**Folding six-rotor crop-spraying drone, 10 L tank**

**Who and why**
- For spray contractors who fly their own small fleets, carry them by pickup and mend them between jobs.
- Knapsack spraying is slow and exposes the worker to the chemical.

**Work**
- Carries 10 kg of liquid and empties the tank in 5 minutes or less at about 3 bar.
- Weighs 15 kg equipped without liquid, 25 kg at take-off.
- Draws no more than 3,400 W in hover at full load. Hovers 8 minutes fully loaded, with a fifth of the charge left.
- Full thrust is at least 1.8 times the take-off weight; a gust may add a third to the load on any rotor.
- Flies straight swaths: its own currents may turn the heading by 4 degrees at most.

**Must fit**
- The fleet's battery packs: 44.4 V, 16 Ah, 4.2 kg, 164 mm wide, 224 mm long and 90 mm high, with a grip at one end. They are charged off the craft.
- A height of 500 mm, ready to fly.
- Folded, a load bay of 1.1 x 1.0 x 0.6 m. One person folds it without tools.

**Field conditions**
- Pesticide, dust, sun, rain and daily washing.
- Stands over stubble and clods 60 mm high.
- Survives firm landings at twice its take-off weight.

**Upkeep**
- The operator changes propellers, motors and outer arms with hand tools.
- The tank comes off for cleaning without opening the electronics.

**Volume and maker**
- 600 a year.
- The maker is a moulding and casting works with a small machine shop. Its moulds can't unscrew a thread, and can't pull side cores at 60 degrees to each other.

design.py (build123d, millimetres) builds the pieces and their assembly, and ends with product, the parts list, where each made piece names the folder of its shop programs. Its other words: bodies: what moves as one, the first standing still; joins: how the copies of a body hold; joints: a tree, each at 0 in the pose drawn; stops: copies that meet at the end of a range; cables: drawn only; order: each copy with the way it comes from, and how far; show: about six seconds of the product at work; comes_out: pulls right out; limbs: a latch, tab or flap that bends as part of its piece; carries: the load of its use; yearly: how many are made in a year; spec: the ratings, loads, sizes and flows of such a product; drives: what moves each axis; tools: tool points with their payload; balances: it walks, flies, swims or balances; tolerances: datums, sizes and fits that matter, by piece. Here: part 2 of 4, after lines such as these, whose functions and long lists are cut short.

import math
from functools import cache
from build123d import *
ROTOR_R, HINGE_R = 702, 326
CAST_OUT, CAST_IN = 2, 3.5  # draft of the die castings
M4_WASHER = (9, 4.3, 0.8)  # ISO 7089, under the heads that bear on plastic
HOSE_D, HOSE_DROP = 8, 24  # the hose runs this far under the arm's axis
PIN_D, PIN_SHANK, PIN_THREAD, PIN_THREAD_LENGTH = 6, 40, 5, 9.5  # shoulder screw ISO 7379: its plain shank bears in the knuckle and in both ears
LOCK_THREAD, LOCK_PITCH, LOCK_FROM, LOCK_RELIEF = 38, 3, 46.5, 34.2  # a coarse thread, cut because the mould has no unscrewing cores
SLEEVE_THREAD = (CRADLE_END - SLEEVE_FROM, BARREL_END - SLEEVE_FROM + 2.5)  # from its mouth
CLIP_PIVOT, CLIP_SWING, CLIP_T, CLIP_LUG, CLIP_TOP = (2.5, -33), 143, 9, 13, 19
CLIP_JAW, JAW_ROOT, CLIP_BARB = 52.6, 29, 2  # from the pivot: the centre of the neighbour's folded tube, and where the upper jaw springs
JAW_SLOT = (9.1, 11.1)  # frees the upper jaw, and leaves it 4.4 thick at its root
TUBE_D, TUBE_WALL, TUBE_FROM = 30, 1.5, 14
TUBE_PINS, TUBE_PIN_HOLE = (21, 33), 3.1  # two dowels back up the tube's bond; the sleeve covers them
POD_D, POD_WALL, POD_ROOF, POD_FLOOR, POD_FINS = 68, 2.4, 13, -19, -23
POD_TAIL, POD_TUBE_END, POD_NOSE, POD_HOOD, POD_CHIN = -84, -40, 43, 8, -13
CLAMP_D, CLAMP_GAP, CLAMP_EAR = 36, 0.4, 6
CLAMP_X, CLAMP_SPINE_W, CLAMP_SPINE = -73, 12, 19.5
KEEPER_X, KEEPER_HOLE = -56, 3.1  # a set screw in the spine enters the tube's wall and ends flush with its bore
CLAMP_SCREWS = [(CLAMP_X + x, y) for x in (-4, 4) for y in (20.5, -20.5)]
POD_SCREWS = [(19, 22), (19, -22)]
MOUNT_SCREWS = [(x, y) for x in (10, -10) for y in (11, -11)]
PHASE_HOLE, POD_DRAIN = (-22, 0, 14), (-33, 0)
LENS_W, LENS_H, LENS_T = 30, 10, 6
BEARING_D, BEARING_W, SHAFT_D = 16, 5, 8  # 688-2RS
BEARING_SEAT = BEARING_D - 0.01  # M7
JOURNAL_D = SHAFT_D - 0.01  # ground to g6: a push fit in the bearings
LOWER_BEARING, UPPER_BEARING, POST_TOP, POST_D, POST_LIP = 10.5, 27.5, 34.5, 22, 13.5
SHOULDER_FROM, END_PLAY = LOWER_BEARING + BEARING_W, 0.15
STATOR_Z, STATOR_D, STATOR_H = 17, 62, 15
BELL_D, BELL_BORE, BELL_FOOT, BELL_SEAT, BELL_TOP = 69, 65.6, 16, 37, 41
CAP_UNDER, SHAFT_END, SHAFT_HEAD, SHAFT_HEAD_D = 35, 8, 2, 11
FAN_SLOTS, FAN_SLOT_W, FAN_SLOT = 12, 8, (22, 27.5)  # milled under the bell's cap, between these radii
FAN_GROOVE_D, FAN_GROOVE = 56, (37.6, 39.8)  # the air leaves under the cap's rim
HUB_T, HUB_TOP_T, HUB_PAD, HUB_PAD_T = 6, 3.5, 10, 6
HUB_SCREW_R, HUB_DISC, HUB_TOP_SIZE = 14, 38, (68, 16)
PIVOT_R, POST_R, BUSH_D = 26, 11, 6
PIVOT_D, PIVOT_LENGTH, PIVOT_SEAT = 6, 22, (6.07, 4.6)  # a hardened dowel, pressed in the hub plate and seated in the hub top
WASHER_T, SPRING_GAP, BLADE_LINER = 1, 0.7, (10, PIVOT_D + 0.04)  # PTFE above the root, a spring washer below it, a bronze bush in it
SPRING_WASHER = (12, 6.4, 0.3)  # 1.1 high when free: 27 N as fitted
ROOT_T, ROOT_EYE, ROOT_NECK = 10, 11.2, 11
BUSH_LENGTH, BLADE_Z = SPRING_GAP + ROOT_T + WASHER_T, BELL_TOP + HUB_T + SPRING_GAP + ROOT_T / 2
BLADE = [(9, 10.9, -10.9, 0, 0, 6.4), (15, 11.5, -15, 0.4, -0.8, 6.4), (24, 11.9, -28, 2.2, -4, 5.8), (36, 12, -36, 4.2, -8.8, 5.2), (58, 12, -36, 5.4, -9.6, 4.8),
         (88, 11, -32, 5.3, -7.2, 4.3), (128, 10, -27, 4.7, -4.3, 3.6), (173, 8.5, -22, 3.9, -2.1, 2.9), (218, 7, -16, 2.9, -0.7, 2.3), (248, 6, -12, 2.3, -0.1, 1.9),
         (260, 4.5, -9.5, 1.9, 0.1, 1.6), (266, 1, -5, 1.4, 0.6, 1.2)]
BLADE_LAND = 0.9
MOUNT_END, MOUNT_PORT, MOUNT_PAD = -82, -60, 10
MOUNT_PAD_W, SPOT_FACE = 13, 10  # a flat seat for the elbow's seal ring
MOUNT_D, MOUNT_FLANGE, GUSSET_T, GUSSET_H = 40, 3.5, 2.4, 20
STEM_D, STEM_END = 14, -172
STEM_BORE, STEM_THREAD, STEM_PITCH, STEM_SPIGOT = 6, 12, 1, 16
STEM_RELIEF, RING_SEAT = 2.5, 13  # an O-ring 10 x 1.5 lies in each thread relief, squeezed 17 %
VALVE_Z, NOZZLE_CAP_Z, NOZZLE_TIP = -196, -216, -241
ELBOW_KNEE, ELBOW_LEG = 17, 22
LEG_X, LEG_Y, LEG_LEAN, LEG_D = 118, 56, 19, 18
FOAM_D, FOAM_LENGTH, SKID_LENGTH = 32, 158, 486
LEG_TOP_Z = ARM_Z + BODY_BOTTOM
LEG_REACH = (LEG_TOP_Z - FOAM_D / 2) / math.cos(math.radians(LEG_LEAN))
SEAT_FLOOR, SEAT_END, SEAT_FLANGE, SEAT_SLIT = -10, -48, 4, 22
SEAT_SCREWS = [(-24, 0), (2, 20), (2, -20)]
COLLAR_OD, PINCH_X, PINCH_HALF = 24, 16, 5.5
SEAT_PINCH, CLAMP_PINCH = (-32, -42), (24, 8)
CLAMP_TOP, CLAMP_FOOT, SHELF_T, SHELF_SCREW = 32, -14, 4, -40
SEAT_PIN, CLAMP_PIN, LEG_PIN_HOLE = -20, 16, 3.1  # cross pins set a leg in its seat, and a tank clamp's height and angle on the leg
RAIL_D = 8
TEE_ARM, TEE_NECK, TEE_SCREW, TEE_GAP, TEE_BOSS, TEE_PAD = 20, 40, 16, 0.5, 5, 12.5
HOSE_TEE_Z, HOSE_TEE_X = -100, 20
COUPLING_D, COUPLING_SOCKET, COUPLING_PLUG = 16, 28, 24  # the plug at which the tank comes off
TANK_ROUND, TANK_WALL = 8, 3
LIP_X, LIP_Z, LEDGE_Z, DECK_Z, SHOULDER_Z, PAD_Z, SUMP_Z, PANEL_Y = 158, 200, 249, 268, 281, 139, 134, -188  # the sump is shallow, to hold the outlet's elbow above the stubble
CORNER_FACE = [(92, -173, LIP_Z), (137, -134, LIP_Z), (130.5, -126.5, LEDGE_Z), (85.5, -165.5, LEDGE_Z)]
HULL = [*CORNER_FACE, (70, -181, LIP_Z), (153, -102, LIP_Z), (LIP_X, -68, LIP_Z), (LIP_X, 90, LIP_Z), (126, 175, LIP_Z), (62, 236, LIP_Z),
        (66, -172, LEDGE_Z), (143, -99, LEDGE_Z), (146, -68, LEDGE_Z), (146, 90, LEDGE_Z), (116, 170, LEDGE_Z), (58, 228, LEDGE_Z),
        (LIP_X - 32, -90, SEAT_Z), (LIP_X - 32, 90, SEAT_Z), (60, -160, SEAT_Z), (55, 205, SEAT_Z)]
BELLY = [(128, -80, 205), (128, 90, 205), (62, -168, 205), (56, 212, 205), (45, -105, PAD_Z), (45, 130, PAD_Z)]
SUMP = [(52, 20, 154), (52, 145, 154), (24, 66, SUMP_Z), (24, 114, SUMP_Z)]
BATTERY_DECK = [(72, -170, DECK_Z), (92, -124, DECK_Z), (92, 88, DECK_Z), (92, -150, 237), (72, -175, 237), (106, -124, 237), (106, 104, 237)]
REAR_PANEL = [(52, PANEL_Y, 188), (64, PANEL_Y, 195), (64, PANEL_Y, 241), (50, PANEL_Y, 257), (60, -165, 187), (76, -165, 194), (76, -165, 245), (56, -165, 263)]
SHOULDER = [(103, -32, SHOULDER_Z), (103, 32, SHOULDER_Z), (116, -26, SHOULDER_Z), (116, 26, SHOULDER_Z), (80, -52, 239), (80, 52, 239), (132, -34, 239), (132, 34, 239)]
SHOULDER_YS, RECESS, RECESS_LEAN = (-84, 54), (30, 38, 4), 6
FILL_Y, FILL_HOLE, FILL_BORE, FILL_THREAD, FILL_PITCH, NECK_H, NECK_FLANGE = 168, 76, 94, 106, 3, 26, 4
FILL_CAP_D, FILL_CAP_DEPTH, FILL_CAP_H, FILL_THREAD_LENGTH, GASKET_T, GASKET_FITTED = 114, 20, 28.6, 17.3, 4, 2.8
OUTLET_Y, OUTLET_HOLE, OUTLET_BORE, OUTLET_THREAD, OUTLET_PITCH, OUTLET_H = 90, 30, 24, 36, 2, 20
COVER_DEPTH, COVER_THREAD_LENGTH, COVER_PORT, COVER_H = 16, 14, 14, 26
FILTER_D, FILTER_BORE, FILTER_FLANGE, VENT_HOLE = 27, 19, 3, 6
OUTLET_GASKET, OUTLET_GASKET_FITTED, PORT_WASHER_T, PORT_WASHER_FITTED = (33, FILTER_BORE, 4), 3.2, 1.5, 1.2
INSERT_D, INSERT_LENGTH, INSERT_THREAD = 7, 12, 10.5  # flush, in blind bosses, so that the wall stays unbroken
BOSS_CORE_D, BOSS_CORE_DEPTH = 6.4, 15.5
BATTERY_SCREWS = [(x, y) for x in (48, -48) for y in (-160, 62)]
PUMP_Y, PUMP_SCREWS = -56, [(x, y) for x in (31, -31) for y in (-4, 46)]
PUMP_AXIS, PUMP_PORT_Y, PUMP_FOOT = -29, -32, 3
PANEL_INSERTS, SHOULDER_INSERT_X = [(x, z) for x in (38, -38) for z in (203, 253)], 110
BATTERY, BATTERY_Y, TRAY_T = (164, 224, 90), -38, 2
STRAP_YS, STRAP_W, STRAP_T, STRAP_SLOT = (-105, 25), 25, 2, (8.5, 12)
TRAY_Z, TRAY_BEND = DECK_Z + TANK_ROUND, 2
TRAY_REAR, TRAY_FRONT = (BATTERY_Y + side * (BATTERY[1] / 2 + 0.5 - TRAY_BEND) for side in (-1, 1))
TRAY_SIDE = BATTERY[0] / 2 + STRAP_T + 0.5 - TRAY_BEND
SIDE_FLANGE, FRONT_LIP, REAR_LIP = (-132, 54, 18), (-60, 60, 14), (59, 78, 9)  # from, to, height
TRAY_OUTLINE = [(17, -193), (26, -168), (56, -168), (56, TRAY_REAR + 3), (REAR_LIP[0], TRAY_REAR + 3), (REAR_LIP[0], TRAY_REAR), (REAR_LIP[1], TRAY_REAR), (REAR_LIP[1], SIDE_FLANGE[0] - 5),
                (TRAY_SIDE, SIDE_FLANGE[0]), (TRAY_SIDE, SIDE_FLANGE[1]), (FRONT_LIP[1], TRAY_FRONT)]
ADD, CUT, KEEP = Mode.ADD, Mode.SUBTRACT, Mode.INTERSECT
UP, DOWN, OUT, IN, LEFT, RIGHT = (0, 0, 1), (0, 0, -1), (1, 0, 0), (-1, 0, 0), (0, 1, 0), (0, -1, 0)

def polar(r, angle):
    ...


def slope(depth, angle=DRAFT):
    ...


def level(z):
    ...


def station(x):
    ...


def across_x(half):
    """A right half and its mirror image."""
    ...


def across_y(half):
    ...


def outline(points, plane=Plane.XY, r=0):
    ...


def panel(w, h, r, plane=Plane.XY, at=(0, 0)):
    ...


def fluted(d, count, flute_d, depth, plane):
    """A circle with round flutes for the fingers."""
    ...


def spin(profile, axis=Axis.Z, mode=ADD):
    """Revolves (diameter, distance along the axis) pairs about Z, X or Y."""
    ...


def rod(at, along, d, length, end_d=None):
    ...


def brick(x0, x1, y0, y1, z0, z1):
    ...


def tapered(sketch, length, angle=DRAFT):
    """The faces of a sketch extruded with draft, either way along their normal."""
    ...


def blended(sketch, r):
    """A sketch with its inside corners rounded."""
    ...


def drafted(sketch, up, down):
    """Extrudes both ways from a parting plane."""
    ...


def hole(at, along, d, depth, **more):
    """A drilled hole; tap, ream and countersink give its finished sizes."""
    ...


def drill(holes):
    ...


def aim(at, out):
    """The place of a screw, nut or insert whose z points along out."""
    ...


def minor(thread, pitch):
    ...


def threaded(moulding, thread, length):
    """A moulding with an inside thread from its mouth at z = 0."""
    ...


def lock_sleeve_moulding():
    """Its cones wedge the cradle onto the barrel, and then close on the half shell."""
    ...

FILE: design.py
def make_lock_sleeve():
    return threaded(lock_sleeve_moulding(), LOCK_THREAD, SLEEVE_THREAD[1])


CLIP_HOLES = [hole((0, 0, CLIP_TOP), DOWN, 3.2, 2 * CLIP_TOP + 2)]
CLIP_BACK = [(4.5, CLIP_TOP), (-5.5, CLIP_TOP), (-21, 15.5), (-35, 15.5)]
SPRUNG_JAW, FIXED_JAW = [(-CLIP_JAW, 18), (-60, 16.9), (-70, 18.4)], [(-47, 19), (-58, 19), (-70, 18.5)]


def stowage_clip_moulding():
    """A fork that swings out of the hinge; its upper jaw snaps over the neighbour's folded tube."""
    with BuildPart() as clip:
        with BuildSketch(Plane.XZ) as side:
            Polygon(*CLIP_BACK, *SPRUNG_JAW, *[(x, -z) for x, z in reversed(CLIP_BACK + FIXED_JAW)], align=None)
            fillet([v for v in side.vertices() if -65 < v.X < -5], 14)
            with Locations((-CLIP_JAW, 0)):
                jaw = TUBE_D / 2 + 0.2
                Circle(jaw, mode=CUT)
                Polygon((0, jaw - CLIP_BARB), (-8.5, jaw - CLIP_BARB), (-20, jaw + 1.5), (-20, -jaw - 1.5), (-10, -jaw), (0, -jaw), align=None, mode=CUT)
            Rectangle(12, 2 * CLIP_LUG + 0.3, mode=CUT)
            Polygon(*[(-JAW_ROOT, z) for z in JAW_SLOT], (-35, JAW_SLOT[1]), (-46, 13), (-46, JAW_SLOT[0]), align=None, mode=CUT)
            fillet([v for v in side.vertices() if abs(v.X + JAW_ROOT) < 0.01], 0.9)
        extrude(amount=CLIP_T / 2, both=True)
        with BuildSketch():
            Circle(CLIP_T / 2)
            Rectangle(80, CLIP_T, align=(Align.MAX, Align.CENTER))
        extrude(amount=30, both=True, mode=KEEP)
        for y in (1, -1):
            with BuildSketch(Plane.XZ.offset(y * CLIP_T / 2)):
                with Locations((-16.1, 0)), GridLocations(8.8, 9.4, 2, 3):
                    Rectangle(7.2, 7.8)
                Polygon((-26, 7.3), (-36.6, 7.3), (-35.4, 1), (-26, 1), align=None)
                Polygon((-26, -0.8), (-35.2, -0.8), (-37.2, -8.6), (-42, -14.6), (-33, -13.4), (-26, -13.4), align=None)
            extrude(amount=-y * 3, mode=CUT)
    return clip.part


def make_stowage_clip():
    with BuildPart() as clip:
        add(stowage_clip_moulding())
        drill(CLIP_HOLES)
    return clip.part


# ================================================================ pod
def pod_plan(inset, nose, z=0):
    """The round under the motor with its neck, and the nose for the lamp."""
    with BuildSketch(level(z)) as sketch:
        Circle(POD_D / 2 - inset)
        Polygon(*across_y([(-14, 27 - inset), (POD_TUBE_END - 6 + inset, 16.5 - inset)]), align=None)
        if nose:
            Polygon(*across_y([(POD_NOSE - inset, 19 - inset), (16, 26 - inset)]), align=None)
    return blended(sketch.sketch, 6 + inset)


def clamp_half(side):
    """Half of the tube clamp with its ears and cooling ribs; side 1 lies above the split."""
    with BuildPart() as half:
        spin([(0, POD_TAIL), (TUBE_D + 1, POD_TAIL), (CLAMP_D, POD_TAIL + 0.8), (CLAMP_D, POD_TUBE_END + 2.5), (20, POD_TUBE_END + 4.5), (0, POD_TUBE_END + 4.5)], Axis.X)
        split(bisect_by=Plane.XY, keep=Keep.TOP if side > 0 else Keep.BOTTOM)
        add(tapered(panel(17, 50, 4, at=(CLAMP_X, 0)), side * CLAMP_EAR, CAST_OUT))
        add(tapered([panel(2.4, 41, 0.8, at=(-60 + 4.5 * k, 0)).face() for k in range(4)], side * 9, CAST_OUT))
    return half.part


def clamp_room():
    with BuildPart() as room:
        spin([(0, POD_TAIL - 1), (TUBE_D, POD_TAIL - 1), (TUBE_D, POD_TUBE_END), (20, POD_TUBE_END + 1.2), (0, POD_TUBE_END + 1.2)], Axis.X)
        add(brick(POD_TAIL - 1, POD_TUBE_END + 10, -30, 30, -CLAMP_GAP, CLAMP_GAP))
    return room.part


POD_TOP_HOLES = [hole((*at, CLAMP_EAR), DOWN, 3.4, CLAMP_EAR + 2) for at in CLAMP_SCREWS] + [
    hole((*at, 0), UP, 2.5, POD_ROOF + 2, tap=3, tap_depth=POD_ROOF + 1) for at in POD_SCREWS] + [hole((KEEPER_X, 0, CLAMP_SPINE), DOWN, 2.5, 8, tap=3, tap_depth=6)]


@cache
def pod_top_casting():
    """Motor base, lamp hood and upper clamp half, with stock on the bearing post."""
    with BuildPart() as top:
        add(tapered(pod_plan(0, False), POD_ROOF, CAST_OUT))
        add(tapered(pod_plan(0, True), POD_HOOD, CAST_OUT + 1))
        add(clamp_half(1))
        add(tapered(outline(across_y([(POD_TAIL + 1.2, CLAMP_SPINE_W / 2), (POD_TUBE_END + 2.4, CLAMP_SPINE_W / 2)]), level(CLAMP_SPINE), 1), -CLAMP_EAR - 1, -CAST_OUT))
        spin([(0, POD_ROOF), (POST_D + 3.2, POD_ROOF), (POST_D + 2.8, STATOR_Z), (POST_D + 1.5, STATOR_Z), (POST_D + 0.6, POST_TOP), (0, POST_TOP)])
        add(tapered(pod_plan(POD_WALL, False), LOWER_BEARING, CAST_IN), mode=CUT)
        add(tapered(pod_plan(POD_WALL, True), POD_HOOD - POD_WALL, CAST_IN + 1), mode=CUT)
        for x, y in POD_SCREWS:  # bosses, webbed to the wall
            web = Rot(0, 0, math.degrees(math.atan2(y, x))) * outline(across_y([(math.hypot(x, y), 3.9), (POD_D / 2 - 1.6, 4.4)]), level(POD_ROOF - 1))
            add([rod((x, y, 0), UP, 7.4, POD_ROOF - 1, 8.4), *tapered(web, 1 - POD_ROOF, CAST_OUT)])
        add(clamp_room(), mode=CUT)
        add(rod((*PHASE_HOLE[:2], LOWER_BEARING), UP, PHASE_HOLE[2] + 0.4, POD_ROOF - LOWER_BEARING, PHASE_HOLE[2]), mode=CUT)
        spin([(0, LOWER_BEARING), (BEARING_D - 0.6, LOWER_BEARING), (BEARING_D - 1.2, SHOULDER_FROM - 0.5), (POST_LIP - 0.3, SHOULDER_FROM - 0.5), (POST_LIP - 1.8, UPPER_BEARING + 0.5),
              (BEARING_D - 1.4, UPPER_BEARING + 0.5), (BEARING_D - 0.6, POST_TOP), (0, POST_TOP)], mode=CUT)
    return top.part


def make_pod_top():
    """The shoulder between its two bearing seats takes the lift from below and the rotor's weight from above."""
    with BuildPart() as top:
        add(pod_top_casting())
        spin([(0, LOWER_BEARING), (BEARING_D + 0.8, LOWER_BEARING), (BEARING_SEAT, LOWER_BEARING + 0.4), (BEARING_SEAT, SHOULDER_FROM), (POST_LIP, SHOULDER_FROM), (POST_LIP, UPPER_BEARING),
              (BEARING_SEAT, UPPER_BEARING), (BEARING_SEAT, POST_TOP - 0.4), (BEARING_D + 0.8, POST_TOP), (0, POST_TOP)], mode=CUT)  # bearing seats
        spin([(POST_D, STATOR_Z), (POST_D + 6, STATOR_Z), (POST_D + 6, POST_TOP), (POST_D - 0.8, POST_TOP), (POST_D, POST_TOP - 0.4)], mode=CUT)  # stator seat
        drill(POD_TOP_HOLES)
    return top.part


def lens_section(plane, play=0):
    return outline(across_x([(LENS_W / 2 - 1 - play, play - LENS_H), (LENS_W / 2 - play, -play)]), plane)


def lens_room():
    return Solid.extrude(lens_section(station(POD_NOSE - 4)).face(), (5, 0, 0))


POD_BOTTOM_HOLES = [hole((*at, -CLAMP_EAR), UP, 2.5, CLAMP_EAR + 2, tap=3, tap_depth=CLAMP_EAR + 1) for at in CLAMP_SCREWS] + [
    hole((*at, POD_FINS), UP, 3.4, 2 - POD_FINS) for at in POD_SCREWS] + [hole((*at, POD_FINS), UP, 2.5, 9, tap=3, tap_depth=7.5) for at in MOUNT_SCREWS] + [
    hole((*POD_DRAIN, POD_FLOOR), UP, 2.5, POD_WALL + 2)]


@cache
def pod_bottom_casting():
    """Finned tub for the motor controller, and lower clamp half."""
    with BuildPart() as bottom:
        add(tapered(pod_plan(0, False), POD_FLOOR, CAST_OUT))
        add(tapered(pod_plan(0, True), POD_CHIN, CAST_OUT + 1))
        add(clamp_half(-1))
        fins = [panel(2.2, 2 * math.sqrt((POD_D / 2 - 2) ** 2 - (abs(x) + 1) ** 2), 0.6, level(POD_FLOOR), (x, 0)).face() for x in range(-25, 30, 5)]
        add(tapered(fins, POD_FINS - POD_FLOOR, 4))
        add(tapered(pod_plan(POD_WALL - 0.4, False), POD_FLOOR + POD_WALL, CAST_IN), mode=CUT)
        add(tapered(pod_plan(POD_WALL - 0.4, True), POD_CHIN + POD_WALL, CAST_IN + 1), mode=CUT)
        add([rod((*at, 0), DOWN, 6.4, -POD_FLOOR - 1, 8.2) for at in POD_SCREWS])
        add([rod((*at, POD_FLOOR), DOWN, 8.6, POD_FLOOR - POD_FINS, 8) for at in POD_SCREWS + MOUNT_SCREWS])
        add([clamp_room(), lens_room()], mode=CUT)
    return bottom.part


def make_pod_bottom():
    with BuildPart() as bottom:
        add(pod_bottom_casting())
        drill(POD_BOTTOM_HOLES)
    return bottom.part


def make_pod_lens():
    with BuildPart() as lens:
        extrude(lens_section(Plane.XY, 0.05), LENS_T / 2)
        add(tapered(lens_section(level(LENS_T / 2), 0.05), LENS_T / 2, 25))
        add(tapered(lens_section(Plane.XY, 2), LENS_T - 2, 12), mode=CUT)
    return lens.part


BELL_CAP_OUTSIDE = [(10, UPPER_BEARING + BEARING_W), (10.6, UPPER_BEARING + BEARING_W + 0.3), (10.6, CAP_UNDER), (BELL_BORE - 0.7, CAP_UNDER), (BELL_BORE - 0.06, CAP_UNDER + 0.3), (BELL_BORE - 0.06, BELL_SEAT),
                    (BELL_D - 1.4, BELL_SEAT), (BELL_D - 1.4, FAN_GROOVE[1]), (BELL_D, FAN_GROOVE[1]), (BELL_D, BELL_TOP - 0.6), (BELL_D - 1.2, BELL_TOP)]
HUB_SCREWS = [polar(HUB_SCREW_R, angle) for angle in (60, 120, 240, 300)]
BELL_CAP_HOLES = [hole((*at, BELL_TOP), DOWN, 2.5, BELL_TOP - CAP_UNDER + 2, tap=3, tap_depth=BELL_TOP - CAP_UNDER + 1) for at in HUB_SCREWS]


def make_bell_cap():
    """Also the motor's fan: the webs between its slots draw air in under the bell, up through the windings and out at the rim."""
    low, high = FAN_GROOVE
    with BuildPart() as cap:
        spin([(SHAFT_D, BELL_CAP_OUTSIDE[0][1]), *BELL_CAP_OUTSIDE, (SHAFT_D + 1, BELL_TOP), (SHAFT_D, BELL_TOP - 0.5)])
        spin([(FAN_GROOVE_D, low), (BELL_D + 1, low), (BELL_D + 1, high), (FAN_GROOVE_D, high)], mode=CUT)
        with BuildSketch(level(CAP_UNDER)), PolarLocations(sum(FAN_SLOT) / 2, FAN_SLOTS, 180 / FAN_SLOTS):
            SlotCenterToCenter(FAN_SLOT[1] - FAN_SLOT[0], FAN_SLOT_W)
        extrude(amount=high - CAP_UNDER, mode=CUT)
        drill(BELL_CAP_HOLES)
    return cap.part


CLIP_GROOVE = (6, LOWER_BEARING - END_PLAY - 0.75, LOWER_BEARING - END_PLAY)  # DIN 6799 size 6
SHAFT_OUTSIDE = [(SHAFT_D - 1, SHAFT_END), (JOURNAL_D, SHAFT_END + 0.5), (JOURNAL_D, UPPER_BEARING + BEARING_W), (SHAFT_D + 0.03, UPPER_BEARING + BEARING_W + 0.5), (SHAFT_D + 0.03, BELL_TOP),
                 (SHAFT_HEAD_D, BELL_TOP), (SHAFT_HEAD_D, BELL_TOP + SHAFT_HEAD)]


def make_motor_shaft():
    """Its head takes the lift and centres the hub"""
    groove, low, high = CLIP_GROOVE
    with BuildPart() as shaft:
        spin([(0, SHAFT_END), *SHAFT_OUTSIDE, (0, BELL_TOP + SHAFT_HEAD)])
        spin([(groove, low), (SHAFT_D + 1, low), (SHAFT_D + 1, high), (groove, high)], mode=CUT)
    return shaft.part


BUSH = (BUSH_D, 4.2, BUSH_LENGTH)


def plain_tube(d, bore, length):
    with BuildPart() as tube:
        spin([(bore, 0), (d, 0), (d, length), (bore, length)])
    return tube.part


def make_hub_bush():
    return plain_tube(*BUSH)


HUB_HOLES = [*[hole((x, 0, HUB_T), DOWN, 3.3, HUB_T + 3, tap=4, tap_depth=HUB_T + 1.5) for x in (POST_R, -POST_R)],
             *[hole((x, 0, HUB_T), DOWN, PIVOT_D - 0.2, HUB_T + 4, ream=PIVOT_D - 0.02, countersink=PIVOT_D + 0.6) for x in (PIVOT_R, -PIVOT_R)],
             *[hole((*at, HUB_T), DOWN, 3.4, HUB_T + 2, countersink=6.8) for at in HUB_SCREWS]]


def hub_blank():
    with BuildPart() as plate:
        with BuildSketch() as plan:
            Circle(HUB_DISC / 2)
            SlotCenterToCenter(2 * PIVOT_R, 17)
            fillet([v for v in plan.vertices() if 1 < abs(v.X) < HUB_DISC / 2 - 1], 3)
            Circle(SHAFT_HEAD_D / 2 + 0.1, mode=CUT)
        extrude(amount=HUB_T)
    return plate.part


def make_hub_plate():
    with BuildPart() as plate:
        add(hub_blank())
        drill(HUB_HOLES)
    return plate.part


HUB_TOP_HOLES, HUB_CENTRE_HOLE, SEAT_LEAD_IN = 4.2, 3, 0.3  # the propeller is balanced on the centre hole


def hub_top_blank():
    with BuildPart() as blank:
        extrude(panel(*HUB_TOP_SIZE, 5), HUB_PAD_T)
    return blank.part


def hub_pad(x):
    return panel(HUB_PAD, HUB_PAD, 2, at=(x, 0))


def make_hub_top():
    """Ties the two pivots together; each has its seat under a raised pad."""
    d, depth = PIVOT_SEAT
    with BuildPart() as plate:
        extrude(panel(*HUB_TOP_SIZE, 5), HUB_TOP_T)
        for side in (1, -1):
            extrude(hub_pad(side * PIVOT_R), HUB_PAD_T)
            drill([hole((side * PIVOT_R, 0, 0), UP, d, depth, countersink=d + 2 * SEAT_LEAD_IN), hole((side * POST_R, 0, 0), UP, HUB_TOP_HOLES, HUB_TOP_T)])
        drill([hole((0, 0, 0), UP, HUB_CENTRE_HOLE, HUB_TOP_T)])
    return plate.part


def aerofoil(s, lead, trail, z_lead, z_trail, thick):
    def skin(side, fullness):
        return [(lead + (trail - lead) * c, z_lead + (z_trail - z_lead) * c + side * (BLADE_LAND / 2 + (thick - BLADE_LAND) * f)) for c, f in zip((0, 0.08, 0.3, 0.65, 1), fullness)]
    top, under = skin(1, (0, 0.42, 0.72, 0.5, 0)), skin(-1, (0, 0.2, 0.28, 0.16, 0))
    with BuildSketch(station(s)) as sketch:
        with BuildLine():
            Spline(*top)
            Line(top[-1], under[-1])
            Spline(*reversed(under))
            Line(under[0], top[0])
        make_face()
    return sketch.sketch


def root_section(x, half, thick, r, at=(0, 0)):
    """Widest on the mould's parting, with draft above and below."""
    crown = half - slope(thick / 2, 2)
    with BuildSketch(station(x)) as sketch, Locations(at):
        Polygon(*across_x([(crown, -thick / 2), (half, 0), (crown, thick / 2)]), align=None)
        fillet([v for v in sketch.vertices() if abs(v.Y - at[1]) > thick / 4], r)
    return sketch.sketch


@cache
def make_blade_ccw():
    eye, neck = (root_section(x, ROOT_EYE, ROOT_T, 1) for x in (0, ROOT_NECK))
    with BuildSketch(level(-ROOT_T / 2)) as pocket:  # cores out the neck from below
        Polygon(*across_y([(7.2, 2.5), (4, 6.2), (4, 8.2), (ROOT_NECK, 8.2), (24, 2)]), align=None)
        fillet(pocket.vertices(), 0.5)
    with BuildPart() as blade:
        revolve(split(eye, Plane.XZ, Keep.BOTTOM, mode=Mode.PRIVATE), Axis.Z, 180)
        extrude(eye, ROOT_NECK)
        loft([neck, root_section(40, 1.5, 2.4, 0.6, (1, 3))], ruled=True)
        loft([aerofoil(*row) for row in BLADE])
        add([rod((0, 0, -ROOT_T), UP, BLADE_LINER[0], 2 * ROOT_T), *tapered(pocket.sketch, ROOT_T / 2, 2)], mode=CUT)
    return blade.part


def make_blade_cw():
    with BuildPart() as blade:
        add(mirror(make_blade_ccw(), Plane.XZ, mode=Mode.PRIVATE))
    return blade.part


# ================================================================ nozzle
MOUNT_LENGTH = POD_FINS - MOUNT_END
PORT_THREAD = 6

MOUNT_HOLES = [hole((0, 0, -MOUNT_LENGTH), UP, STEM_THREAD - STEM_PITCH, STEM_SPIGOT + 4, tap=STEM_THREAD, pitch=STEM_PITCH, tap_depth=STEM_SPIGOT + 2),
               hole((-MOUNT_PAD, 0, MOUNT_PORT - POD_FINS), OUT, 5, MOUNT_PAD, tap=PORT_THREAD, tap_depth=8.5)]


def nozzle_mount_moulding():
    """Hollow post under the pod; the hose feeds it through the port in its side."""
    with BuildPart() as mount:
        with BuildSketch():
            Circle(MOUNT_D / 2)
            with Locations(*MOUNT_SCREWS):
                Circle(1.7, mode=CUT)
        extrude(amount=-MOUNT_FLANGE)
        for turn in (0, 90):
            loft([Rot(0, 0, turn) * panel(length, t, 0.6, level(-z)) for length, t, z in ((MOUNT_D - 2, GUSSET_T, MOUNT_FLANGE), (16, GUSSET_T - 0.5, GUSSET_H))], ruled=True)
        add(rod((0, 0, 0), DOWN, 18.6, MOUNT_LENGTH, 17.2))
        add(tapered(panel(10, MOUNT_PAD_W, 1, at=(4.2 - MOUNT_PAD, 0)), MOUNT_PORT - POD_FINS - 6))
        add([rod((0, 0, -MOUNT_LENGTH), UP, 10.9, MOUNT_LENGTH - MOUNT_FLANGE, 9.7), rod((0, 0, -MOUNT_LENGTH), UP, RING_SEAT, STEM_RELIEF)], mode=CUT)
    return mount.part


def make_nozzle_mount():
    with BuildPart() as mount:
        add(nozzle_mount_moulding())
        add(rod((-MOUNT_PAD, 0, MOUNT_PORT - POD_FINS), IN, SPOT_FACE, 2), mode=CUT)
        drill(MOUNT_HOLES)
    return mount.part


STEM_LENGTH = MOUNT_END - STEM_END
STEM_TIP = [(STEM_THREAD - 1.4, 0), (STEM_THREAD, 0.7), (STEM_THREAD, STEM_SPIGOT - STEM_RELIEF), (STEM_THREAD - 1.5, STEM_SPIGOT - STEM_RELIEF), (STEM_THREAD - 1.5, STEM_SPIGOT), (STEM_D, STEM_SPIGOT)]


def make_nozzle_stem():
    with BuildPart() as stem:
        half = [(STEM_BORE, -STEM_SPIGOT), *[(d, z - STEM_SPIGOT) for d, z in STEM_TIP]]
        spin([*half, *[(d, STEM_LENGTH - z) for d, z in reversed(half)]])
    return stem.part


# ================================================================ landing gear
LEVEL = Plane(origin=(0, 0, 0), x_dir=(Rot(0, LEG_LEAN, 0) * Pos(1, 0, 0)).position, z_dir=(Rot(0, LEG_LEAN, 0) * Pos(0, 0, 1)).position)  # the body's underside, seen from a leg


def pinch_plan(grow, z):
    """A collar with the ears of its pinch screws."""
    with BuildSketch(level(z)) as sketch:
        Circle(COLLAR_OD / 2 + grow)
        with Locations((PINCH_X - 3, 0)):
            RectangleRounded(15 + 2 * grow, 2 * (PINCH_HALF + grow), 1.5)
    return blended(sketch.sketch, 0.6)


def slit(z, depth):
    with BuildPart() as blade:
        add(tapered(outline(across_y([(5, 1.4), (PINCH_X + 8, 1.4)]), level(z)), depth))
    return blade.part


def pinch_holes(heights, d):
    return [hole((PINCH_X, PINCH_HALF + 0.5, z), RIGHT, d, 2 * PINCH_HALF + 3) for z in heights]


def pin_hole(z):
    return hole((0, COLLAR_OD / 2 + 0.5, z), RIGHT, 2.95, COLLAR_OD + 3)


SEAT_HOLES = [hole((0, 0, SEAT_END), UP, LEG_D, SEAT_FLOOR - SEAT_END), *pinch_holes(SEAT_PINCH, 3.4), pin_hole(SEAT_PIN)] + [
    hole(LEVEL.from_local_coords((*at, 0)), -LEVEL.z_dir, 4.5, SEAT_FLANGE + 2) for at in SEAT_SCREWS]


@cache
def leg_seat_moulding():
    lean = math.cos(math.radians(LEG_LEAN))
    with BuildPart() as flange:
        add(tapered(outline([(x * lean, y) for x, y in across_y([(-31, 6), (-3, 28), (10, 28), (25, 8)])], level(14), 4), -30, 1))
        split(bisect_by=LEVEL.offset(-SEAT_FLANGE), keep=Keep.TOP)
    with BuildPart() as seat:
        add(tapered(pinch_plan(slope(10 - SEAT_PINCH[1]), 10), SEAT_END - 10))
        add(flange.part)
        split(bisect_by=LEVEL, keep=Keep.BOTTOM)
        add([rod((0, 0, SEAT_END), UP, LEG_D - 0.4, SEAT_FLOOR - SEAT_END, LEG_D - 1.4), slit(SEAT_END, SEAT_SLIT), rod((0, 0, SEAT_FLOOR + 3), UP, 16, 16, 16.5),
             rod((0, 0, SEAT_FLOOR), UP, 11, 3)], mode=CUT)
        add(rod((PINCH_X - 0.8, 0, SEAT_END + SEAT_SLIT + 2.5), UP, 6.6, 26, 7.3), mode=CUT)
    return seat.part


def make_leg_seat():
    with BuildPart() as seat:
        add(leg_seat_moulding())
        drill(SEAT_HOLES)
    return seat.part


CLAMP_HOLES = [hole((0, 0, CLAMP_TOP), DOWN, LEG_D, CLAMP_TOP - CLAMP_FOOT + 7), *pinch_holes(CLAMP_PINCH, 4.3), pin_hole(CLAMP_PIN), hole((SHELF_SCREW, 0, 0), DOWN, 4.5, SHELF_T + 2)]
CLAMP_GROW = slope(CLAMP_PINCH[0])


@cache
def tank_clamp_moulding():
    """A pinch collar with the shelf on which the tank rests."""
    with BuildPart() as clamp:
        drafted(pinch_plan(CLAMP_GROW, 0), CLAMP_TOP, -CLAMP_FOOT)
        add(tapered(outline(across_y([(-3, 11), (SHELF_SCREW - 8, 9)]), r=3), -SHELF_T))
        for y in (1, -1):
            loft([outline([(-5, y * 5.6), (SHELF_SCREW - 4, y * 5.6), (SHELF_SCREW - 4, y * 8.6), (-5, y * 8.6)], level(-SHELF_T)),
                  outline([(-5, y * 5.9), (-13, y * 5.9), (-13, y * 8.3), (-5, y * 8.3)], level(CLAMP_FOOT))], ruled=True)
        for z in (CLAMP_TOP, CLAMP_FOOT):
            add([rod((0, 0, z), (0, 0, -z), LEG_D - 0.4, abs(z), LEG_D - 1.2), slit(z, -z)], mode=CUT)
    return clamp.part


def make_tank_clamp():
    with BuildPart() as clamp:
        add(tank_clamp_moulding())
        drill(CLAMP_HOLES)
    return clamp.part


def pinch_face(z, full_z):
    """Half the width over the ears at height z, where they are PINCH_HALF at full_z."""
    return PINCH_HALF + slope(abs(full_z - z)) + 0.03


RAIL_LENGTH = round(2 * (LEG_Y - pinch_face(CLAMP_PINCH[1], CLAMP_PINCH[0])), 1)
RAIL_HOLES = [hole((0, y * RAIL_LENGTH / 2, 0), (0, -y, 0), 3.3, 14, tap=4, tap_depth=11) for y in (1, -1)]


def make_leg_rail():
    with BuildPart() as rail:
        add(rod((0, -RAIL_LENGTH / 2, 0), LEFT, RAIL_D, RAIL_LENGTH))
        drill(RAIL_HOLES)
    return rail.part


def make_tee_half():
    """Two of these clamp a leg to a skid; the skid runs along y."""
    with BuildPart() as tee:
        spin([(0, -TEE_ARM), (LEG_D, -TEE_ARM), (COLLAR_OD, 1 - TEE_ARM), (COLLAR_OD, TEE_ARM - 1), (LEG_D, TEE_ARM), (0, TEE_ARM)], Axis.Y)
        spin([(0, 0), (COLLAR_OD - 0.6, 0), (COLLAR_OD - 0.6, TEE_NECK - 1), (LEG_D, TEE_NECK), (0, TEE_NECK)])
        add(tapered(outline(across_x([(TEE_ARM - 1.5, 4), (TEE_SCREW + 5.5, TEE_SCREW + 4), (8, TEE_NECK - 8)]), Plane.YZ, 3), TEE_BOSS, 2))
        add(rod((0, 0, 0), OUT, 9, TEE_PAD, 8))
        split(bisect_by=station(TEE_GAP), keep=Keep.TOP)
        add([rod((0, -2 * TEE_ARM, 0), LEFT, LEG_D, 4 * TEE_ARM), rod((0, 0, LEG_D / 2 + 1), UP, LEG_D, TEE_NECK), rod((0, 0, 0), UP, LEG_D - 3, TEE_NECK)], mode=CUT)
        add([rod((0, y * TEE_SCREW, TEE_SCREW), OUT, 3.4, 2 * TEE_BOSS) for y in (1, -1)] + [rod((0, 0, 0), OUT, 3.2, TEE_PAD)], mode=CUT)
    return tee.part


SKID_WALL, FOAM_BORE = 1.5, LEG_D - 0.5
SKID_HOLES = [hole((LEG_D / 2, y * LEG_Y, 0), IN, 3.2, LEG_D + 2) for y in (1, -1)]


def make_skid():
    with BuildPart() as skid:
        spin([(d, y * SKID_LENGTH / 2) for d, y in ((LEG_D, 1), (LEG_D, -1), (LEG_D - 2 * SKID_WALL, -1), (LEG_D - 2 * SKID_WALL, 1))], Axis.Y)
        drill(SKID_HOLES)
    return skid.part


def make_skid_foam():
    return plain_tube(FOAM_D, FOAM_BORE, FOAM_LENGTH)


# ================================================================ tank
def lump(corners, grow):
    """A faceted lump whose edges are rounded by grow."""
    with BuildPart() as faceted:
        ConvexPolyhedron(corners, align=Align.NONE)
        offset(amount=grow, kind=Kind.ARC)
    return faceted.part


def corner_recess(side, wall):
    """The shallow panel in a rear corner of the tank; it is deepest at its sill and runs out upward."""
    a, b, c, d = (Vector(side * x, y, z) for x, y, z in CORNER_FACE)
    normal = (b - a).cross(d - a).normalized() * side
    face = Plane(origin=(a + b + c + d) / 4 + normal * (TANK_ROUND - wall), x_dir=(b - a) * side, z_dir=normal)
    w, h, depth = RECESS
    with BuildPart() as recess:
        loft([panel(w - 2 * depth + wall, h - 2 * depth + wall, 3, face.offset(-depth)), panel(w + 4 + wall, h + 4 + wall, 5, face.offset(1))], ruled=True)
        split(bisect_by=Plane(origin=face.from_local_coords((0, h / 2 - depth, 0)), z_dir=face.z_dir - face.y_dir * slope(1, RECESS_LEAN)), keep=Keep.TOP)
    return recess.part


@cache
def tank_form(wall):
    """The tank's skin, or with a wall the room inside it."""
    grow = TANK_ROUND - wall
    with BuildPart() as form:
        for corners in (HULL, BELLY, SUMP, BATTERY_DECK, REAR_PANEL):
            add(lump(across_x(corners), grow))
        for side in (1, -1):
            add([lump([(side * x, y + at, z) for x, y, z in SHOULDER], grow) for at in SHOULDER_YS])
            add(corner_recess(side, wall), mode=CUT)
    return form.part


LEGS = [Rot(0, 0, turn) * Pos(LEG_X, y * LEG_Y, LEG_TOP_Z) * Rot(0, -LEG_LEAN, 0) for turn in (0, 180) for y in (1, -1)]
SHELF_Z = (LEGS[0].inverse() * Pos(LIP_X, 0, LIP_Z)).position.Z - TANK_ROUND
LEDGE, PAD, SUMP_FLOOR = LEDGE_Z + TANK_ROUND, PAD_Z - TANK_ROUND, SUMP_Z - TANK_ROUND
# Places of the inserts, with z out of the tank's skin: for the clamps, the battery plate, the pump, and spare ones for a radar and straps
TANK_INSERTS = [*[leg * aim((SHELF_SCREW, 0, SHELF_Z), DOWN) for leg in LEGS],
                *[aim((x, y, DECK_Z + TANK_ROUND), UP) for x, y in BATTERY_SCREWS],
                *[aim((x, PUMP_Y + y, PAD), DOWN) for x, y in PUMP_SCREWS],
                *[aim((x, PANEL_Y - TANK_ROUND, z), RIGHT) for x, z in PANEL_INSERTS],
                *[aim((x, y, SHOULDER_Z + TANK_ROUND), UP) for x in (SHOULDER_INSERT_X, -SHOULDER_INSERT_X) for y in SHOULDER_YS]]
TANK_HOLES = [hole((0, OUTLET_Y, SUMP_FLOOR), UP, OUTLET_HOLE, TANK_WALL + 2), hole((0, FILL_Y, LEDGE), DOWN, FILL_HOLE, TANK_WALL + 2)] + [
    hole(at.position, -at.z_axis.direction, INSERT_D, INSERT_LENGTH + 1) for at in TANK_INSERTS]


def boss_cores():
    return [at * rod((0, 0, 0), DOWN, BOSS_CORE_D, BOSS_CORE_DEPTH) for at in TANK_INSERTS]


def tank_moulding():
    with BuildPart() as boss:
        add(rod((0, 0, -TANK_WALL / 2), DOWN, BOSS_CORE_D + 2 * TANK_WALL + 1, BOSS_CORE_DEPTH + TANK_WALL / 2, BOSS_CORE_D + 2 * TANK_WALL))
        fillet(boss.edges().group_by(Axis.Z)[0], TANK_WALL)
    with BuildPart() as tank:
        add(tank_form(0))
        add(tank_form(TANK_WALL), mode=CUT)
        add([at * boss.part for at in TANK_INSERTS])
        add(boss_cores(), mode=CUT)
    return tank.part


def make_tank():
    with BuildPart() as tank:
        add(tank_moulding())
        drill(TANK_HOLES)
    return tank.part


NECK_OUTSIDE = [(FILL_THREAD - 4, NECK_H), (FILL_THREAD, NECK_H - 2), (FILL_THREAD, NECK_FLANGE + 6), (FILL_THREAD - 4, NECK_FLANGE + 6), (FILL_THREAD - 4, NECK_FLANGE), (FILL_CAP_D + 2, NECK_FLANGE), (FILL_CAP_D + 2, 0)]
NECK_INSIDE, NECK_PILOT = [(FILL_BORE, NECK_H), (FILL_BORE, NECK_FLANGE + 4), (FILL_HOLE - 6, NECK_FLANGE - 2)], FILL_HOLE - 0.4


def make_filler_neck():
    """Spin-welded on the tank, as a rotational mould forms no sound thread"""
    with BuildPart() as neck:
        spin([*NECK_OUTSIDE, (NECK_PILOT, 0), (NECK_PILOT, -TANK_WALL), (NECK_INSIDE[-1][0], -TANK_WALL), *reversed(NECK_INSIDE)])
    return neck.part


def fill_cap_moulding():
    """Screw cap with a knob for its vent valve and tether"""
    bore, top = minor(FILL_THREAD, FILL_PITCH), FILL_CAP_H - 6
    with BuildPart() as cap:
        loft([fluted(FILL_CAP_D, 12, 40, 1.6, level(0)), fluted(FILL_CAP_D - 1, 12, 42, 1.65, level(top))], ruled=True)
        spin([(0, top), (26, top), (25, top + 6), (0, top + 6)])
        spin([(0, 0), (bore + 0.4, 0), (bore - 0.1, FILL_CAP_DEPTH), (20.5, FILL_CAP_DEPTH), (20, top + 3.5), (VENT_HOLE, top + 3.5), (VENT_HOLE, top + 6), (0, top + 6)], mode=CUT)
    return cap.part


def make_fill_cap():
    return threaded(fill_cap_moulding(), FILL_THREAD, FILL_THREAD_LENGTH)


GASKET = (minor(FILL_THREAD, FILL_PITCH) + 0.7, FILL_BORE - 6, GASKET_T)  # closed-cell EPDM sponge, which a hand squeezes; oversize, so that it stays in the cap


def make_cap_gasket():
    return plain_tube(*GASKET)


OUTLET_NOSE = 2.5  # plain, so that the gasket stops the cover before its thread runs out
OUTLET_OUTSIDE = [(OUTLET_THREAD - 3, 0), (OUTLET_THREAD - 3, OUTLET_NOSE), (OUTLET_THREAD, OUTLET_NOSE + 0.6), (OUTLET_THREAD, OUTLET_H - 8), (OUTLET_THREAD - 3, OUTLET_H - 8), (OUTLET_THREAD - 3, OUTLET_H - 4), (44, OUTLET_H - 4), (44, OUTLET_H)]
OUTLET_PILOT, FILTER_SEAT = OUTLET_HOLE - 0.3, [(FILTER_D + 0.3, 0), (FILTER_D + 0.3, FILTER_FLANGE)]


def make_outlet_boss():
    """Spin-welded under the sump"""
    with BuildPart() as boss:
        spin([(OUTLET_BORE, FILTER_FLANGE), *reversed(FILTER_SEAT), *OUTLET_OUTSIDE, (OUTLET_PILOT, OUTLET_H), (OUTLET_PILOT, OUTLET_H + TANK_WALL), (OUTLET_BORE, OUTLET_H + TANK_WALL)])
    return boss.part


def make_outlet_gasket():
    """Seals the cover on the boss, and holds the filter in its seat"""
    return plain_tube(*OUTLET_GASKET)


COVER_HOLES = [hole((0, 0, COVER_H), DOWN, COVER_PORT - 1.5, COVER_H - COVER_DEPTH + 7, tap=COVER_PORT, pitch=1.5, tap_depth=COVER_H - COVER_DEPTH + 4)]


def outlet_cover_moulding():
    """Shuts the outlet and carries its elbow"""
    bore = minor(OUTLET_THREAD, OUTLET_PITCH)
    with BuildPart() as cover:
        loft([fluted(OUTLET_THREAD + 7, 12, 8, 0.9, level(0)), fluted(OUTLET_THREAD + 6.2, 12, 8.6, 0.95, level(COVER_DEPTH + 3))], ruled=True)
        add(rod((0, 0, COVER_DEPTH + 3), UP, 21, COVER_H - COVER_DEPTH - 3, 20.4))
        spin([(0, 0), (bore + 0.3, 0), (bore - 0.1, COVER_DEPTH), (12, COVER_DEPTH), (11.6, COVER_H), (0, COVER_H)], mode=CUT)
    return cover.part


def make_outlet_cover():
    with BuildPart() as cover:
        add(threaded(outlet_cover_moulding(), OUTLET_THREAD, COVER_THREAD_LENGTH))
        drill(COVER_HOLES)
    return cover.part


def tray_base():
    with BuildSketch() as base:
        Polygon(*across_x(TRAY_OUTLINE), align=None)
        fillet(base.vertices().filter_by(lambda v: v.Y < TRAY_REAR - 1), 5)
        with Locations(*BATTERY_SCREWS):
            Circle(2.25, mode=CUT)
        for side in (1, -1):  # herringbone of drain slots
            with Locations(*[(side * 36, BATTERY_Y + 17 * k) for k in range(-4, 5)]):
                SlotOverall(56, 6, rotation=side * 30, mode=CUT)
        with Locations((0, -180)):
            SlotOverall(20, 7, mode=CUT)
    return base.sketch


def tray_flanges():
    """Each flange's place (x along its bend, y outward), its length and height, and where its strap slots lie along it."""
    (rear, front, side_h), (inner, outer, rear_h) = SIDE_FLANGE, REAR_LIP
    middle = (rear + front) / 2
    return [*[(Pos(s * (inner + outer) / 2, TRAY_REAR) * Rot(0, 0, 180), outer - inner, rear_h, []) for s in (1, -1)],
            (Pos(0, TRAY_FRONT), FRONT_LIP[1] - FRONT_LIP[0], FRONT_LIP[2], []),
            *[(Pos(s * TRAY_SIDE, middle) * Rot(0, 0, -90 * s), front - rear, side_h, [s * (middle - y) for y in STRAP_YS]) for s in (1, -1)]]


def flange_face(length, height, slots):
    """The straight part of a flange; y is the height above the plate's underside."""
    foot, (low, high) = TRAY_T + TRAY_BEND, STRAP_SLOT
    with BuildSketch() as face:
        Polygon(*across_x([(length / 2, foot), (length / 2, height)]), align=None)
        fillet(face.vertices().group_by(Axis.Y)[-1], 3)
        for x in slots:
            with Locations((x, (low + high) / 2)):
                SlotOverall(STRAP_W + 5, high - low, mode=CUT)
    return face.sketch


def make_battery_plate():
    """A tray with lips at both ends of the pack, and side flanges that guide it and anchor the straps."""
    reach = TRAY_T + TRAY_BEND
    with BuildPart() as plate:
        extrude(tray_base(), TRAY_T, UP)
        for at, length, height, slots in tray_flanges():
            root = outline(across_x([(length / 2, 0), (length / 2, TRAY_T)]), Plane.XZ)
            add(at * Solid.revolve(root.face(), 90, Axis((0, 0, reach), OUT)))
            add(at * Solid.extrude((Plane.XZ.offset(-reach) * flange_face(length, height, slots)).face(), (0, -TRAY_T, 0)))
    return plate.part


# ================================================================ standard parts
def screw(profile, d, length, key, top):
    """A head's (diameter, height) profile on a plain shank, with a hexagon socket."""
    with BuildPart() as part:
        spin([(0, -length), (0.77 * d, -length), (d, 0.12 * d - length), *profile, (0, top)])
        with BuildSketch(level(top)):
            RegularPolygon(key / 2, 6, major_radius=False)
        extrude(amount=-0.35 * d, mode=CUT)
    return part.part


def make_cap_screw(d, length):
    head, key = {3: (5.5, 2.5), 4: (7, 3)}[d]  # ISO 4762
    return screw([(d, 0), (head, 0), (head, 0.9 * d), (0.9 * head, d)], d, length, key, d)


def make_hinge_pin():
    head, height, key = 10, 4.5, 3  # ISO 7379
    return screw([(PIN_THREAD, -PIN_SHANK), (PIN_D, -PIN_SHANK), (PIN_D, 0), (head, 0), (head, 0.9 * height), (0.9 * head, height)], PIN_THREAD, PIN_SHANK + PIN_THREAD_LENGTH, key, height)


def make_button_screw(d, length):
    head, key = {3: (5.7, 2), 4: (7.6, 2.5)}[d]  # ISO 7380
    return screw([(d, 0), (head, 0), (head, 0.1 * d), (0.8 * head, 0.37 * d), (0.47 * head, 0.55 * d)], d, length, key, 0.55 * d)


def make_countersunk_screw(length):
    return screw([(3, -1.86), (6.72, 0)], 3, length, 2, 0)  # ISO 10642 M3


def make_set_screw():
    return screw([(3, 0)], 3, 6, 1.5, 0)  # ISO 4026 M3 x 6


def make_tapping_screw():
    with BuildPart() as part:  # pan head 2.9 x 9.5, with a cross recess
        spin([(0, -9.5), (0.6, -9.5), (2.9, -7.2), (2.9, 0), (5.5, 0), (5.5, 1.4), (3.6, 2.4), (0, 2.4)])
        add([brick(-1.4, 1.4, -0.3, 0.3, 1.2, 2.4), brick(-0.3, 0.3, -1.4, 1.4, 1.2, 2.4)], mode=CUT)
    return part.part


def make_locknut(d):
    flats, metal, height = {3: (5.5, 2.4, 4), 4: (7, 3.2, 5), 5: (8, 4.7, 6.2)}[d]  # ISO 10511
    with BuildPart() as nut:
        with BuildSketch():
            RegularPolygon(flats / 2, 6, major_radius=False)
        extrude(amount=metal)
        add(rod((0, 0, metal), UP, 0.94 * flats, height - metal, 0.8 * flats))
        add(rod((0, 0, 0), UP, d, height), mode=CUT)
    return nut.part


def make_heat_insert(d):
    with BuildPart() as insert:
        spin([(d, 0), (d + 1, 0), (d + 1, -2 * d), (d, -2 * d)])
    return insert.part


def make_blind_insert():
    """Closed-end heat-set insert, drawn without its knurl, which stands 0.2 proud"""
    with BuildPart() as insert:
        spin([(4, 0), (INSERT_D, 0), (INSERT_D, -INSERT_LENGTH), (0, -INSERT_LENGTH), (0, -INSERT_THREAD), (4, -INSERT_THREAD)])
    return insert.part


def make_washer():
    return plain_tube(*M4_WASHER)


def make_dowel(d, length):
    with BuildPart() as pin:  # ISO 2338 and ISO 8734
        spin([(0, 0), (0.8 * d, 0), (d, 0.1 * d), (d, length - 0.1 * d), (0.8 * d, length), (0, length)])
    return pin.part


def make_o_ring():
    with BuildPart() as ring:  # 10 x 1.5
        Torus(5.75, 0.75)
    return ring.part


def make_grommet(d, bore):
    """Open grommet for a hole in a wall of up to 2.5 mm, which begins at z = 0."""
    with BuildPart() as grommet:
        spin([(bore, -1), (d + 2.4, -1), (d + 2.4, 0), (d + 0.6, 0), (d + 0.6, 2.5), (d + 2.4, 2.5), (d + 2.4, 3.5), (bore, 3.5)])
    return grommet.part


def make_bearing_inner():
    return plain_tube(10.6, SHAFT_D, BEARING_W)


def make_bearing_outer():
    """The outer ring, with the balls and rubber seals that fill the gap."""
    with BuildPart() as ring:
        spin([(13.4, 0), (BEARING_D, 0), (BEARING_D, BEARING_W), (13.4, BEARING_W), (13.4, BEARING_W - 0.3), (10.7, BEARING_W - 0.3), (10.7, 0.3), (13.4, 0.3)])
    return ring.part


def make_e_clip():
    with BuildPart() as clip:
        with BuildSketch():
            Circle(6)
            Circle(CLIP_GROOVE[0] / 2, mode=CUT)
            Polygon((0, 2.6), (2, 2.6), (7, 4), (7, -4), (2, -2.6), (0, -2.6), align=None, mode=CUT)
        extrude(amount=0.7)
    return clip.part


def make_blade_washer():
    return plain_tube(15, PIVOT_D + 0.2, WASHER_T)


def make_spring_washer():
    """Bowed, with its crown under the blade's bush; it is drawn 0.2 into what it presses"""
    outside, bore, t = SPRING_WASHER
    with BuildPart() as washer:
        with BuildSketch(Plane.XZ):
            with BuildLine():
                under, over = (ThreePointArc((-outside / 2 - 0.1, z), (0, z + SPRING_GAP + 0.2 - t), (outside / 2 + 0.1, z)) for z in (0, t))
                Line(under @ 0, over @ 0)
                Line(under @ 1, over @ 1)
            make_face()
        extrude(amount=outside, both=True)
        add(plain_tube(outside, bore, 2 * SPRING_GAP), mode=KEEP)
    return washer.part


def make_blade_bush():
    return plain_tube(*BLADE_LINER, ROOT_T)


def make_port_washer():
    return plain_tube(20, COVER_PORT, PORT_WASHER_T)


# ================================================================ bought units
def make_arm_tube():
    length = ROTOR_R + POD_TUBE_END - HINGE_R - TUBE_FROM
    with BuildPart() as tube:
        spin([(TUBE_D - 2 * TUBE_WALL, 0), (TUBE_D, 0), (TUBE_D, length), (TUBE_D - 2 * TUBE_WALL, length)], Axis.X)
        add([rod((x - TUBE_FROM, TUBE_D / 2, 0), RIGHT, TUBE_PIN_HOLE, 4) for x in TUBE_PINS] + [rod((length + KEEPER_X - POD_TUBE_END, 0, 0), UP, KEEPER_HOLE, TUBE_D)], mode=CUT)
    return tube.part


LEG_FOOT = LEG_D / 2 + 1 - LEG_REACH


def make_leg():
    with BuildPart() as leg:
        add(plain_tube(LEG_D, LEG_D - 3, SEAT_FLOOR - LEG_FOOT))
        add([rod((0, -LEG_D, z - LEG_FOOT), LEFT, LEG_PIN_HOLE, 2 * LEG_D) for z in (SEAT_PIN, SHELF_Z + CLAMP_PIN)], mode=CUT)
    return leg.part


def make_skid_plug():
    """Its ribs are drawn as the tube bends them back."""
    bore = LEG_D - 2 * SKID_WALL + 0.06
    ribs = [corner for z in (-12, -9, -6) for corner in ((13, z), (bore, z + 1.4), (bore, z + 2.2), (13, z + 2.2))]
    with BuildPart() as plug:
        spin([(0, -12), *ribs, (13, 0), (FOAM_D - 2, 0), (FOAM_D - 3, 2), (FOAM_D - 10, 4), (0, 4)])
    return plug.part


COUPLING_Y = (LEG_D + COUPLING_D) / 2


def make_cable_tie():
    """Round a leg and the tank's socket beside it"""
    with BuildPart() as tie:
        for grow, mode in ((1, ADD), (0, CUT)):
            with BuildSketch() as loop:
                Circle(LEG_D / 2 + grow)
                with Locations((0, COUPLING_Y)):
                    Circle(COUPLING_D / 2 + grow)
                make_hull(loop.edges())
            extrude(amount=1.8, both=True, mode=mode)
        add(brick(-2.5, 2.5, -LEG_D / 2 - 4.5, -LEG_D / 2 - 0.4, -3, 3))
    return tie.part


def coupling_nose():
    """Round, with a flat for a key."""
    return rod((0, 0, 0), UP, 10, 8) - brick(4, 6, -6, 6, 0, 9)


def make_tank_socket():
    with BuildPart() as socket:
        spin([(0, 0), (COUPLING_D, 0), (COUPLING_D, COUPLING_SOCKET - 7), (8, COUPLING_SOCKET), (0, COUPLING_SOCKET)])
        add(coupling_nose(), mode=CUT)
    return socket.part


def make_tank_plug():
    with BuildPart() as plug:
        spin([(0, 0), (COUPLING_D - 1, 0), (COUPLING_D - 1, 7 - COUPLING_PLUG), (8, -COUPLING_PLUG), (0, -COUPLING_PLUG)])
        add(coupling_nose())
    return plug.part


def make_stator():
    """24 wound teeth on a spoked hub"""
    with BuildPart() as stator:
        with BuildSketch():
            Circle(STATOR_D / 2)
            Circle(POST_D / 2 + 0.03, mode=CUT)
            with PolarLocations(POST_D / 2 + 5, 8):
                Circle(3, mode=CUT)
            with PolarLocations(STATOR_D / 2 - 5, 24, 7.5):
                Rectangle(12, 1, mode=CUT)
        extrude(amount=STATOR_H)
        with BuildSketch(level(-2.2)), PolarLocations(STATOR_D / 2 - 6, 24):
            Polygon((-4.5, -2), (4, -3), (4, 3), (-4.5, 2), align=None)
        extrude(amount=STATOR_H + 4.4)
    return stator.part


def make_magnet_ring():
    """The bell's steel wall, lined with 28 magnets."""
    with BuildPart() as ring:
        spin([(BELL_BORE, BELL_FOOT), (BELL_D, BELL_FOOT), (BELL_D, BELL_SEAT), (BELL_BORE, BELL_SEAT)])
        with BuildSketch(level(STATOR_Z)), PolarLocations(STATOR_D / 2 + 1.4, 28):
            Rectangle(2, 5.6)
        extrude(amount=STATOR_H)
    return ring.part


ESC, ESC_Z = (50, 34, 13), POD_FLOOR + POD_WALL
MR60, PHASE_D = (21, 8.2, 9, 8), 3.2  # the three-pole plug on the stator's leads
PHASE_SOCKET = Pos(-14, -6.5, ESC[2] + MR60[1] / 2) * Location(station(0))


def make_motor_controller():
    """Potted controller with the lamp's board on its nose and the phase socket on its back"""
    with BuildPart() as esc:
        extrude(panel(*ESC[:2], 4), ESC[2])
        add(PHASE_SOCKET * make_socket(*MR60))
        add([brick(ESC[0] / 2 - 1, 37, -10, 10, 7.5, 9.5), brick(36, 37.6, -10, 10, 7.5, 15)])
        add([rod((37.6, y, 11.6), OUT, 4, 1.5) for y in (-6, 0, 6)])
    return esc.part


def make_nozzle_body():
    """Carries the strainer and, on its inner side, the drip valve with its bleed cap."""
    with BuildPart() as body:
        spin([(0, STEM_END), (19, STEM_END), (20, STEM_END - 2), (20, STEM_END - 12), (16, STEM_END - 14), (16, NOZZLE_CAP_Z - 8), (0, NOZZLE_CAP_Z - 8)])
        add([rod((0, 0, VALVE_Z), IN, 17, 14), rod((-12, 0, VALVE_Z), IN, 26, 12), rod((-24, 0, VALVE_Z), IN, 24, 9, 17), rod((-33, 0, VALVE_Z), IN, 11, 4)])
        add([rod((0, 0, STEM_END), DOWN, RING_SEAT, STEM_RELIEF), rod((0, 0, STEM_END), DOWN, STEM_THREAD, STEM_SPIGOT + 1.5), rod((0, 0, STEM_END), DOWN, 6, 60)], mode=CUT)
    return body.part


def make_nozzle_cap():
    """Winged cap with its flat-fan tip."""
    with BuildPart() as cap:
        spin([(16, NOZZLE_CAP_Z), (26, NOZZLE_CAP_Z), (26, NOZZLE_CAP_Z - 13), (19, NOZZLE_TIP + 5), (10, NOZZLE_TIP), (1.5, NOZZLE_TIP), (1.5, NOZZLE_TIP + 3), (6, NOZZLE_TIP + 6), (6, NOZZLE_CAP_Z - 9), (16, NOZZLE_CAP_Z - 9)])
        with BuildSketch(level(NOZZLE_CAP_Z - 1)), PolarLocations(12.5, 6, 30):
            RectangleRounded(5, 4, 1.5)
        extrude(amount=-11)
    return cap.part

def push_in(at, along, hose, length):
    """The barrel and collet of one push-in port."""
    end = Vector(at) + Vector(along).normalized() * length
    return [rod(at, along, hose + 5, length - 2.5), rod(at, along, hose + 2, length), rod(end, -Vector(along), hose + 4.6, 1.2)]


ELBOW_WAY = Vector(-1, 0, 1).normalized()


def make_nozzle_elbow():
    knee = (-ELBOW_KNEE, 0, 0)
    with BuildPart() as elbow:
        add([rod((0, 0, 0), OUT, PORT_THREAD, 6), rod((0, 0, 0), IN, 9, ELBOW_KNEE), *push_in(knee, ELBOW_WAY, HOSE_D, ELBOW_LEG)])
        with Locations(knee):
            Sphere(HOSE_D / 2 + 2.8)
        add([rod((-ELBOW_KNEE - 2, 0, 0), OUT, 3.5, 30), rod(knee, ELBOW_WAY, 4.5, ELBOW_LEG)], mode=CUT)
    return elbow.part


def make_hose_tee():
    at = (HOSE_TEE_X, 0, 0)
    with BuildPart() as tee:
        add([rod((0, 0, -6), UP, LEG_D + 6, 12), brick(0, HOSE_TEE_X, -4, 4, -5, 5), *push_in(at, UP, HOSE_D, 21), *push_in(at, DOWN, HOSE_D, 21), *push_in(at, OUT, HOSE_D - 0.4, 21)])
        add([rod((0, 0, -7), UP, LEG_D, 14), brick(-20, 0, -6.5, 6.5, -7, 7), rod((HOSE_TEE_X, 0, -21), UP, 5.5, 42), rod(at, OUT, 5, 21)], mode=CUT)
    return tee.part


PUMP_PORT_X, PUMP_OUTLETS = 46, (PUMP_AXIS + 7, PUMP_AXIS - 7)


def pump_rotor(play):
    with BuildPart() as rotor:
        spin([(0, -40 - play), (6 + play / 5, -40 - play), (6 + play / 5, 8 - play), (26 + 2 * play, 8 - play), (26 + 2 * play, 44 + play / 5), (6 + play / 5, 44 + play / 5), (6 + play / 5, 61 + 5 * play), (0, 61 + 5 * play)], Axis.Y)
        add(rod((0, PUMP_PORT_Y - 4 - play, 0 if play else 1.5), LEFT, 21 if play else 16, 8 + 2 * play))
    return rotor.part


def make_pump_rotor():
    """Magnet rotor, shaft and the eccentric that works the diaphragm"""
    return pump_rotor(0)
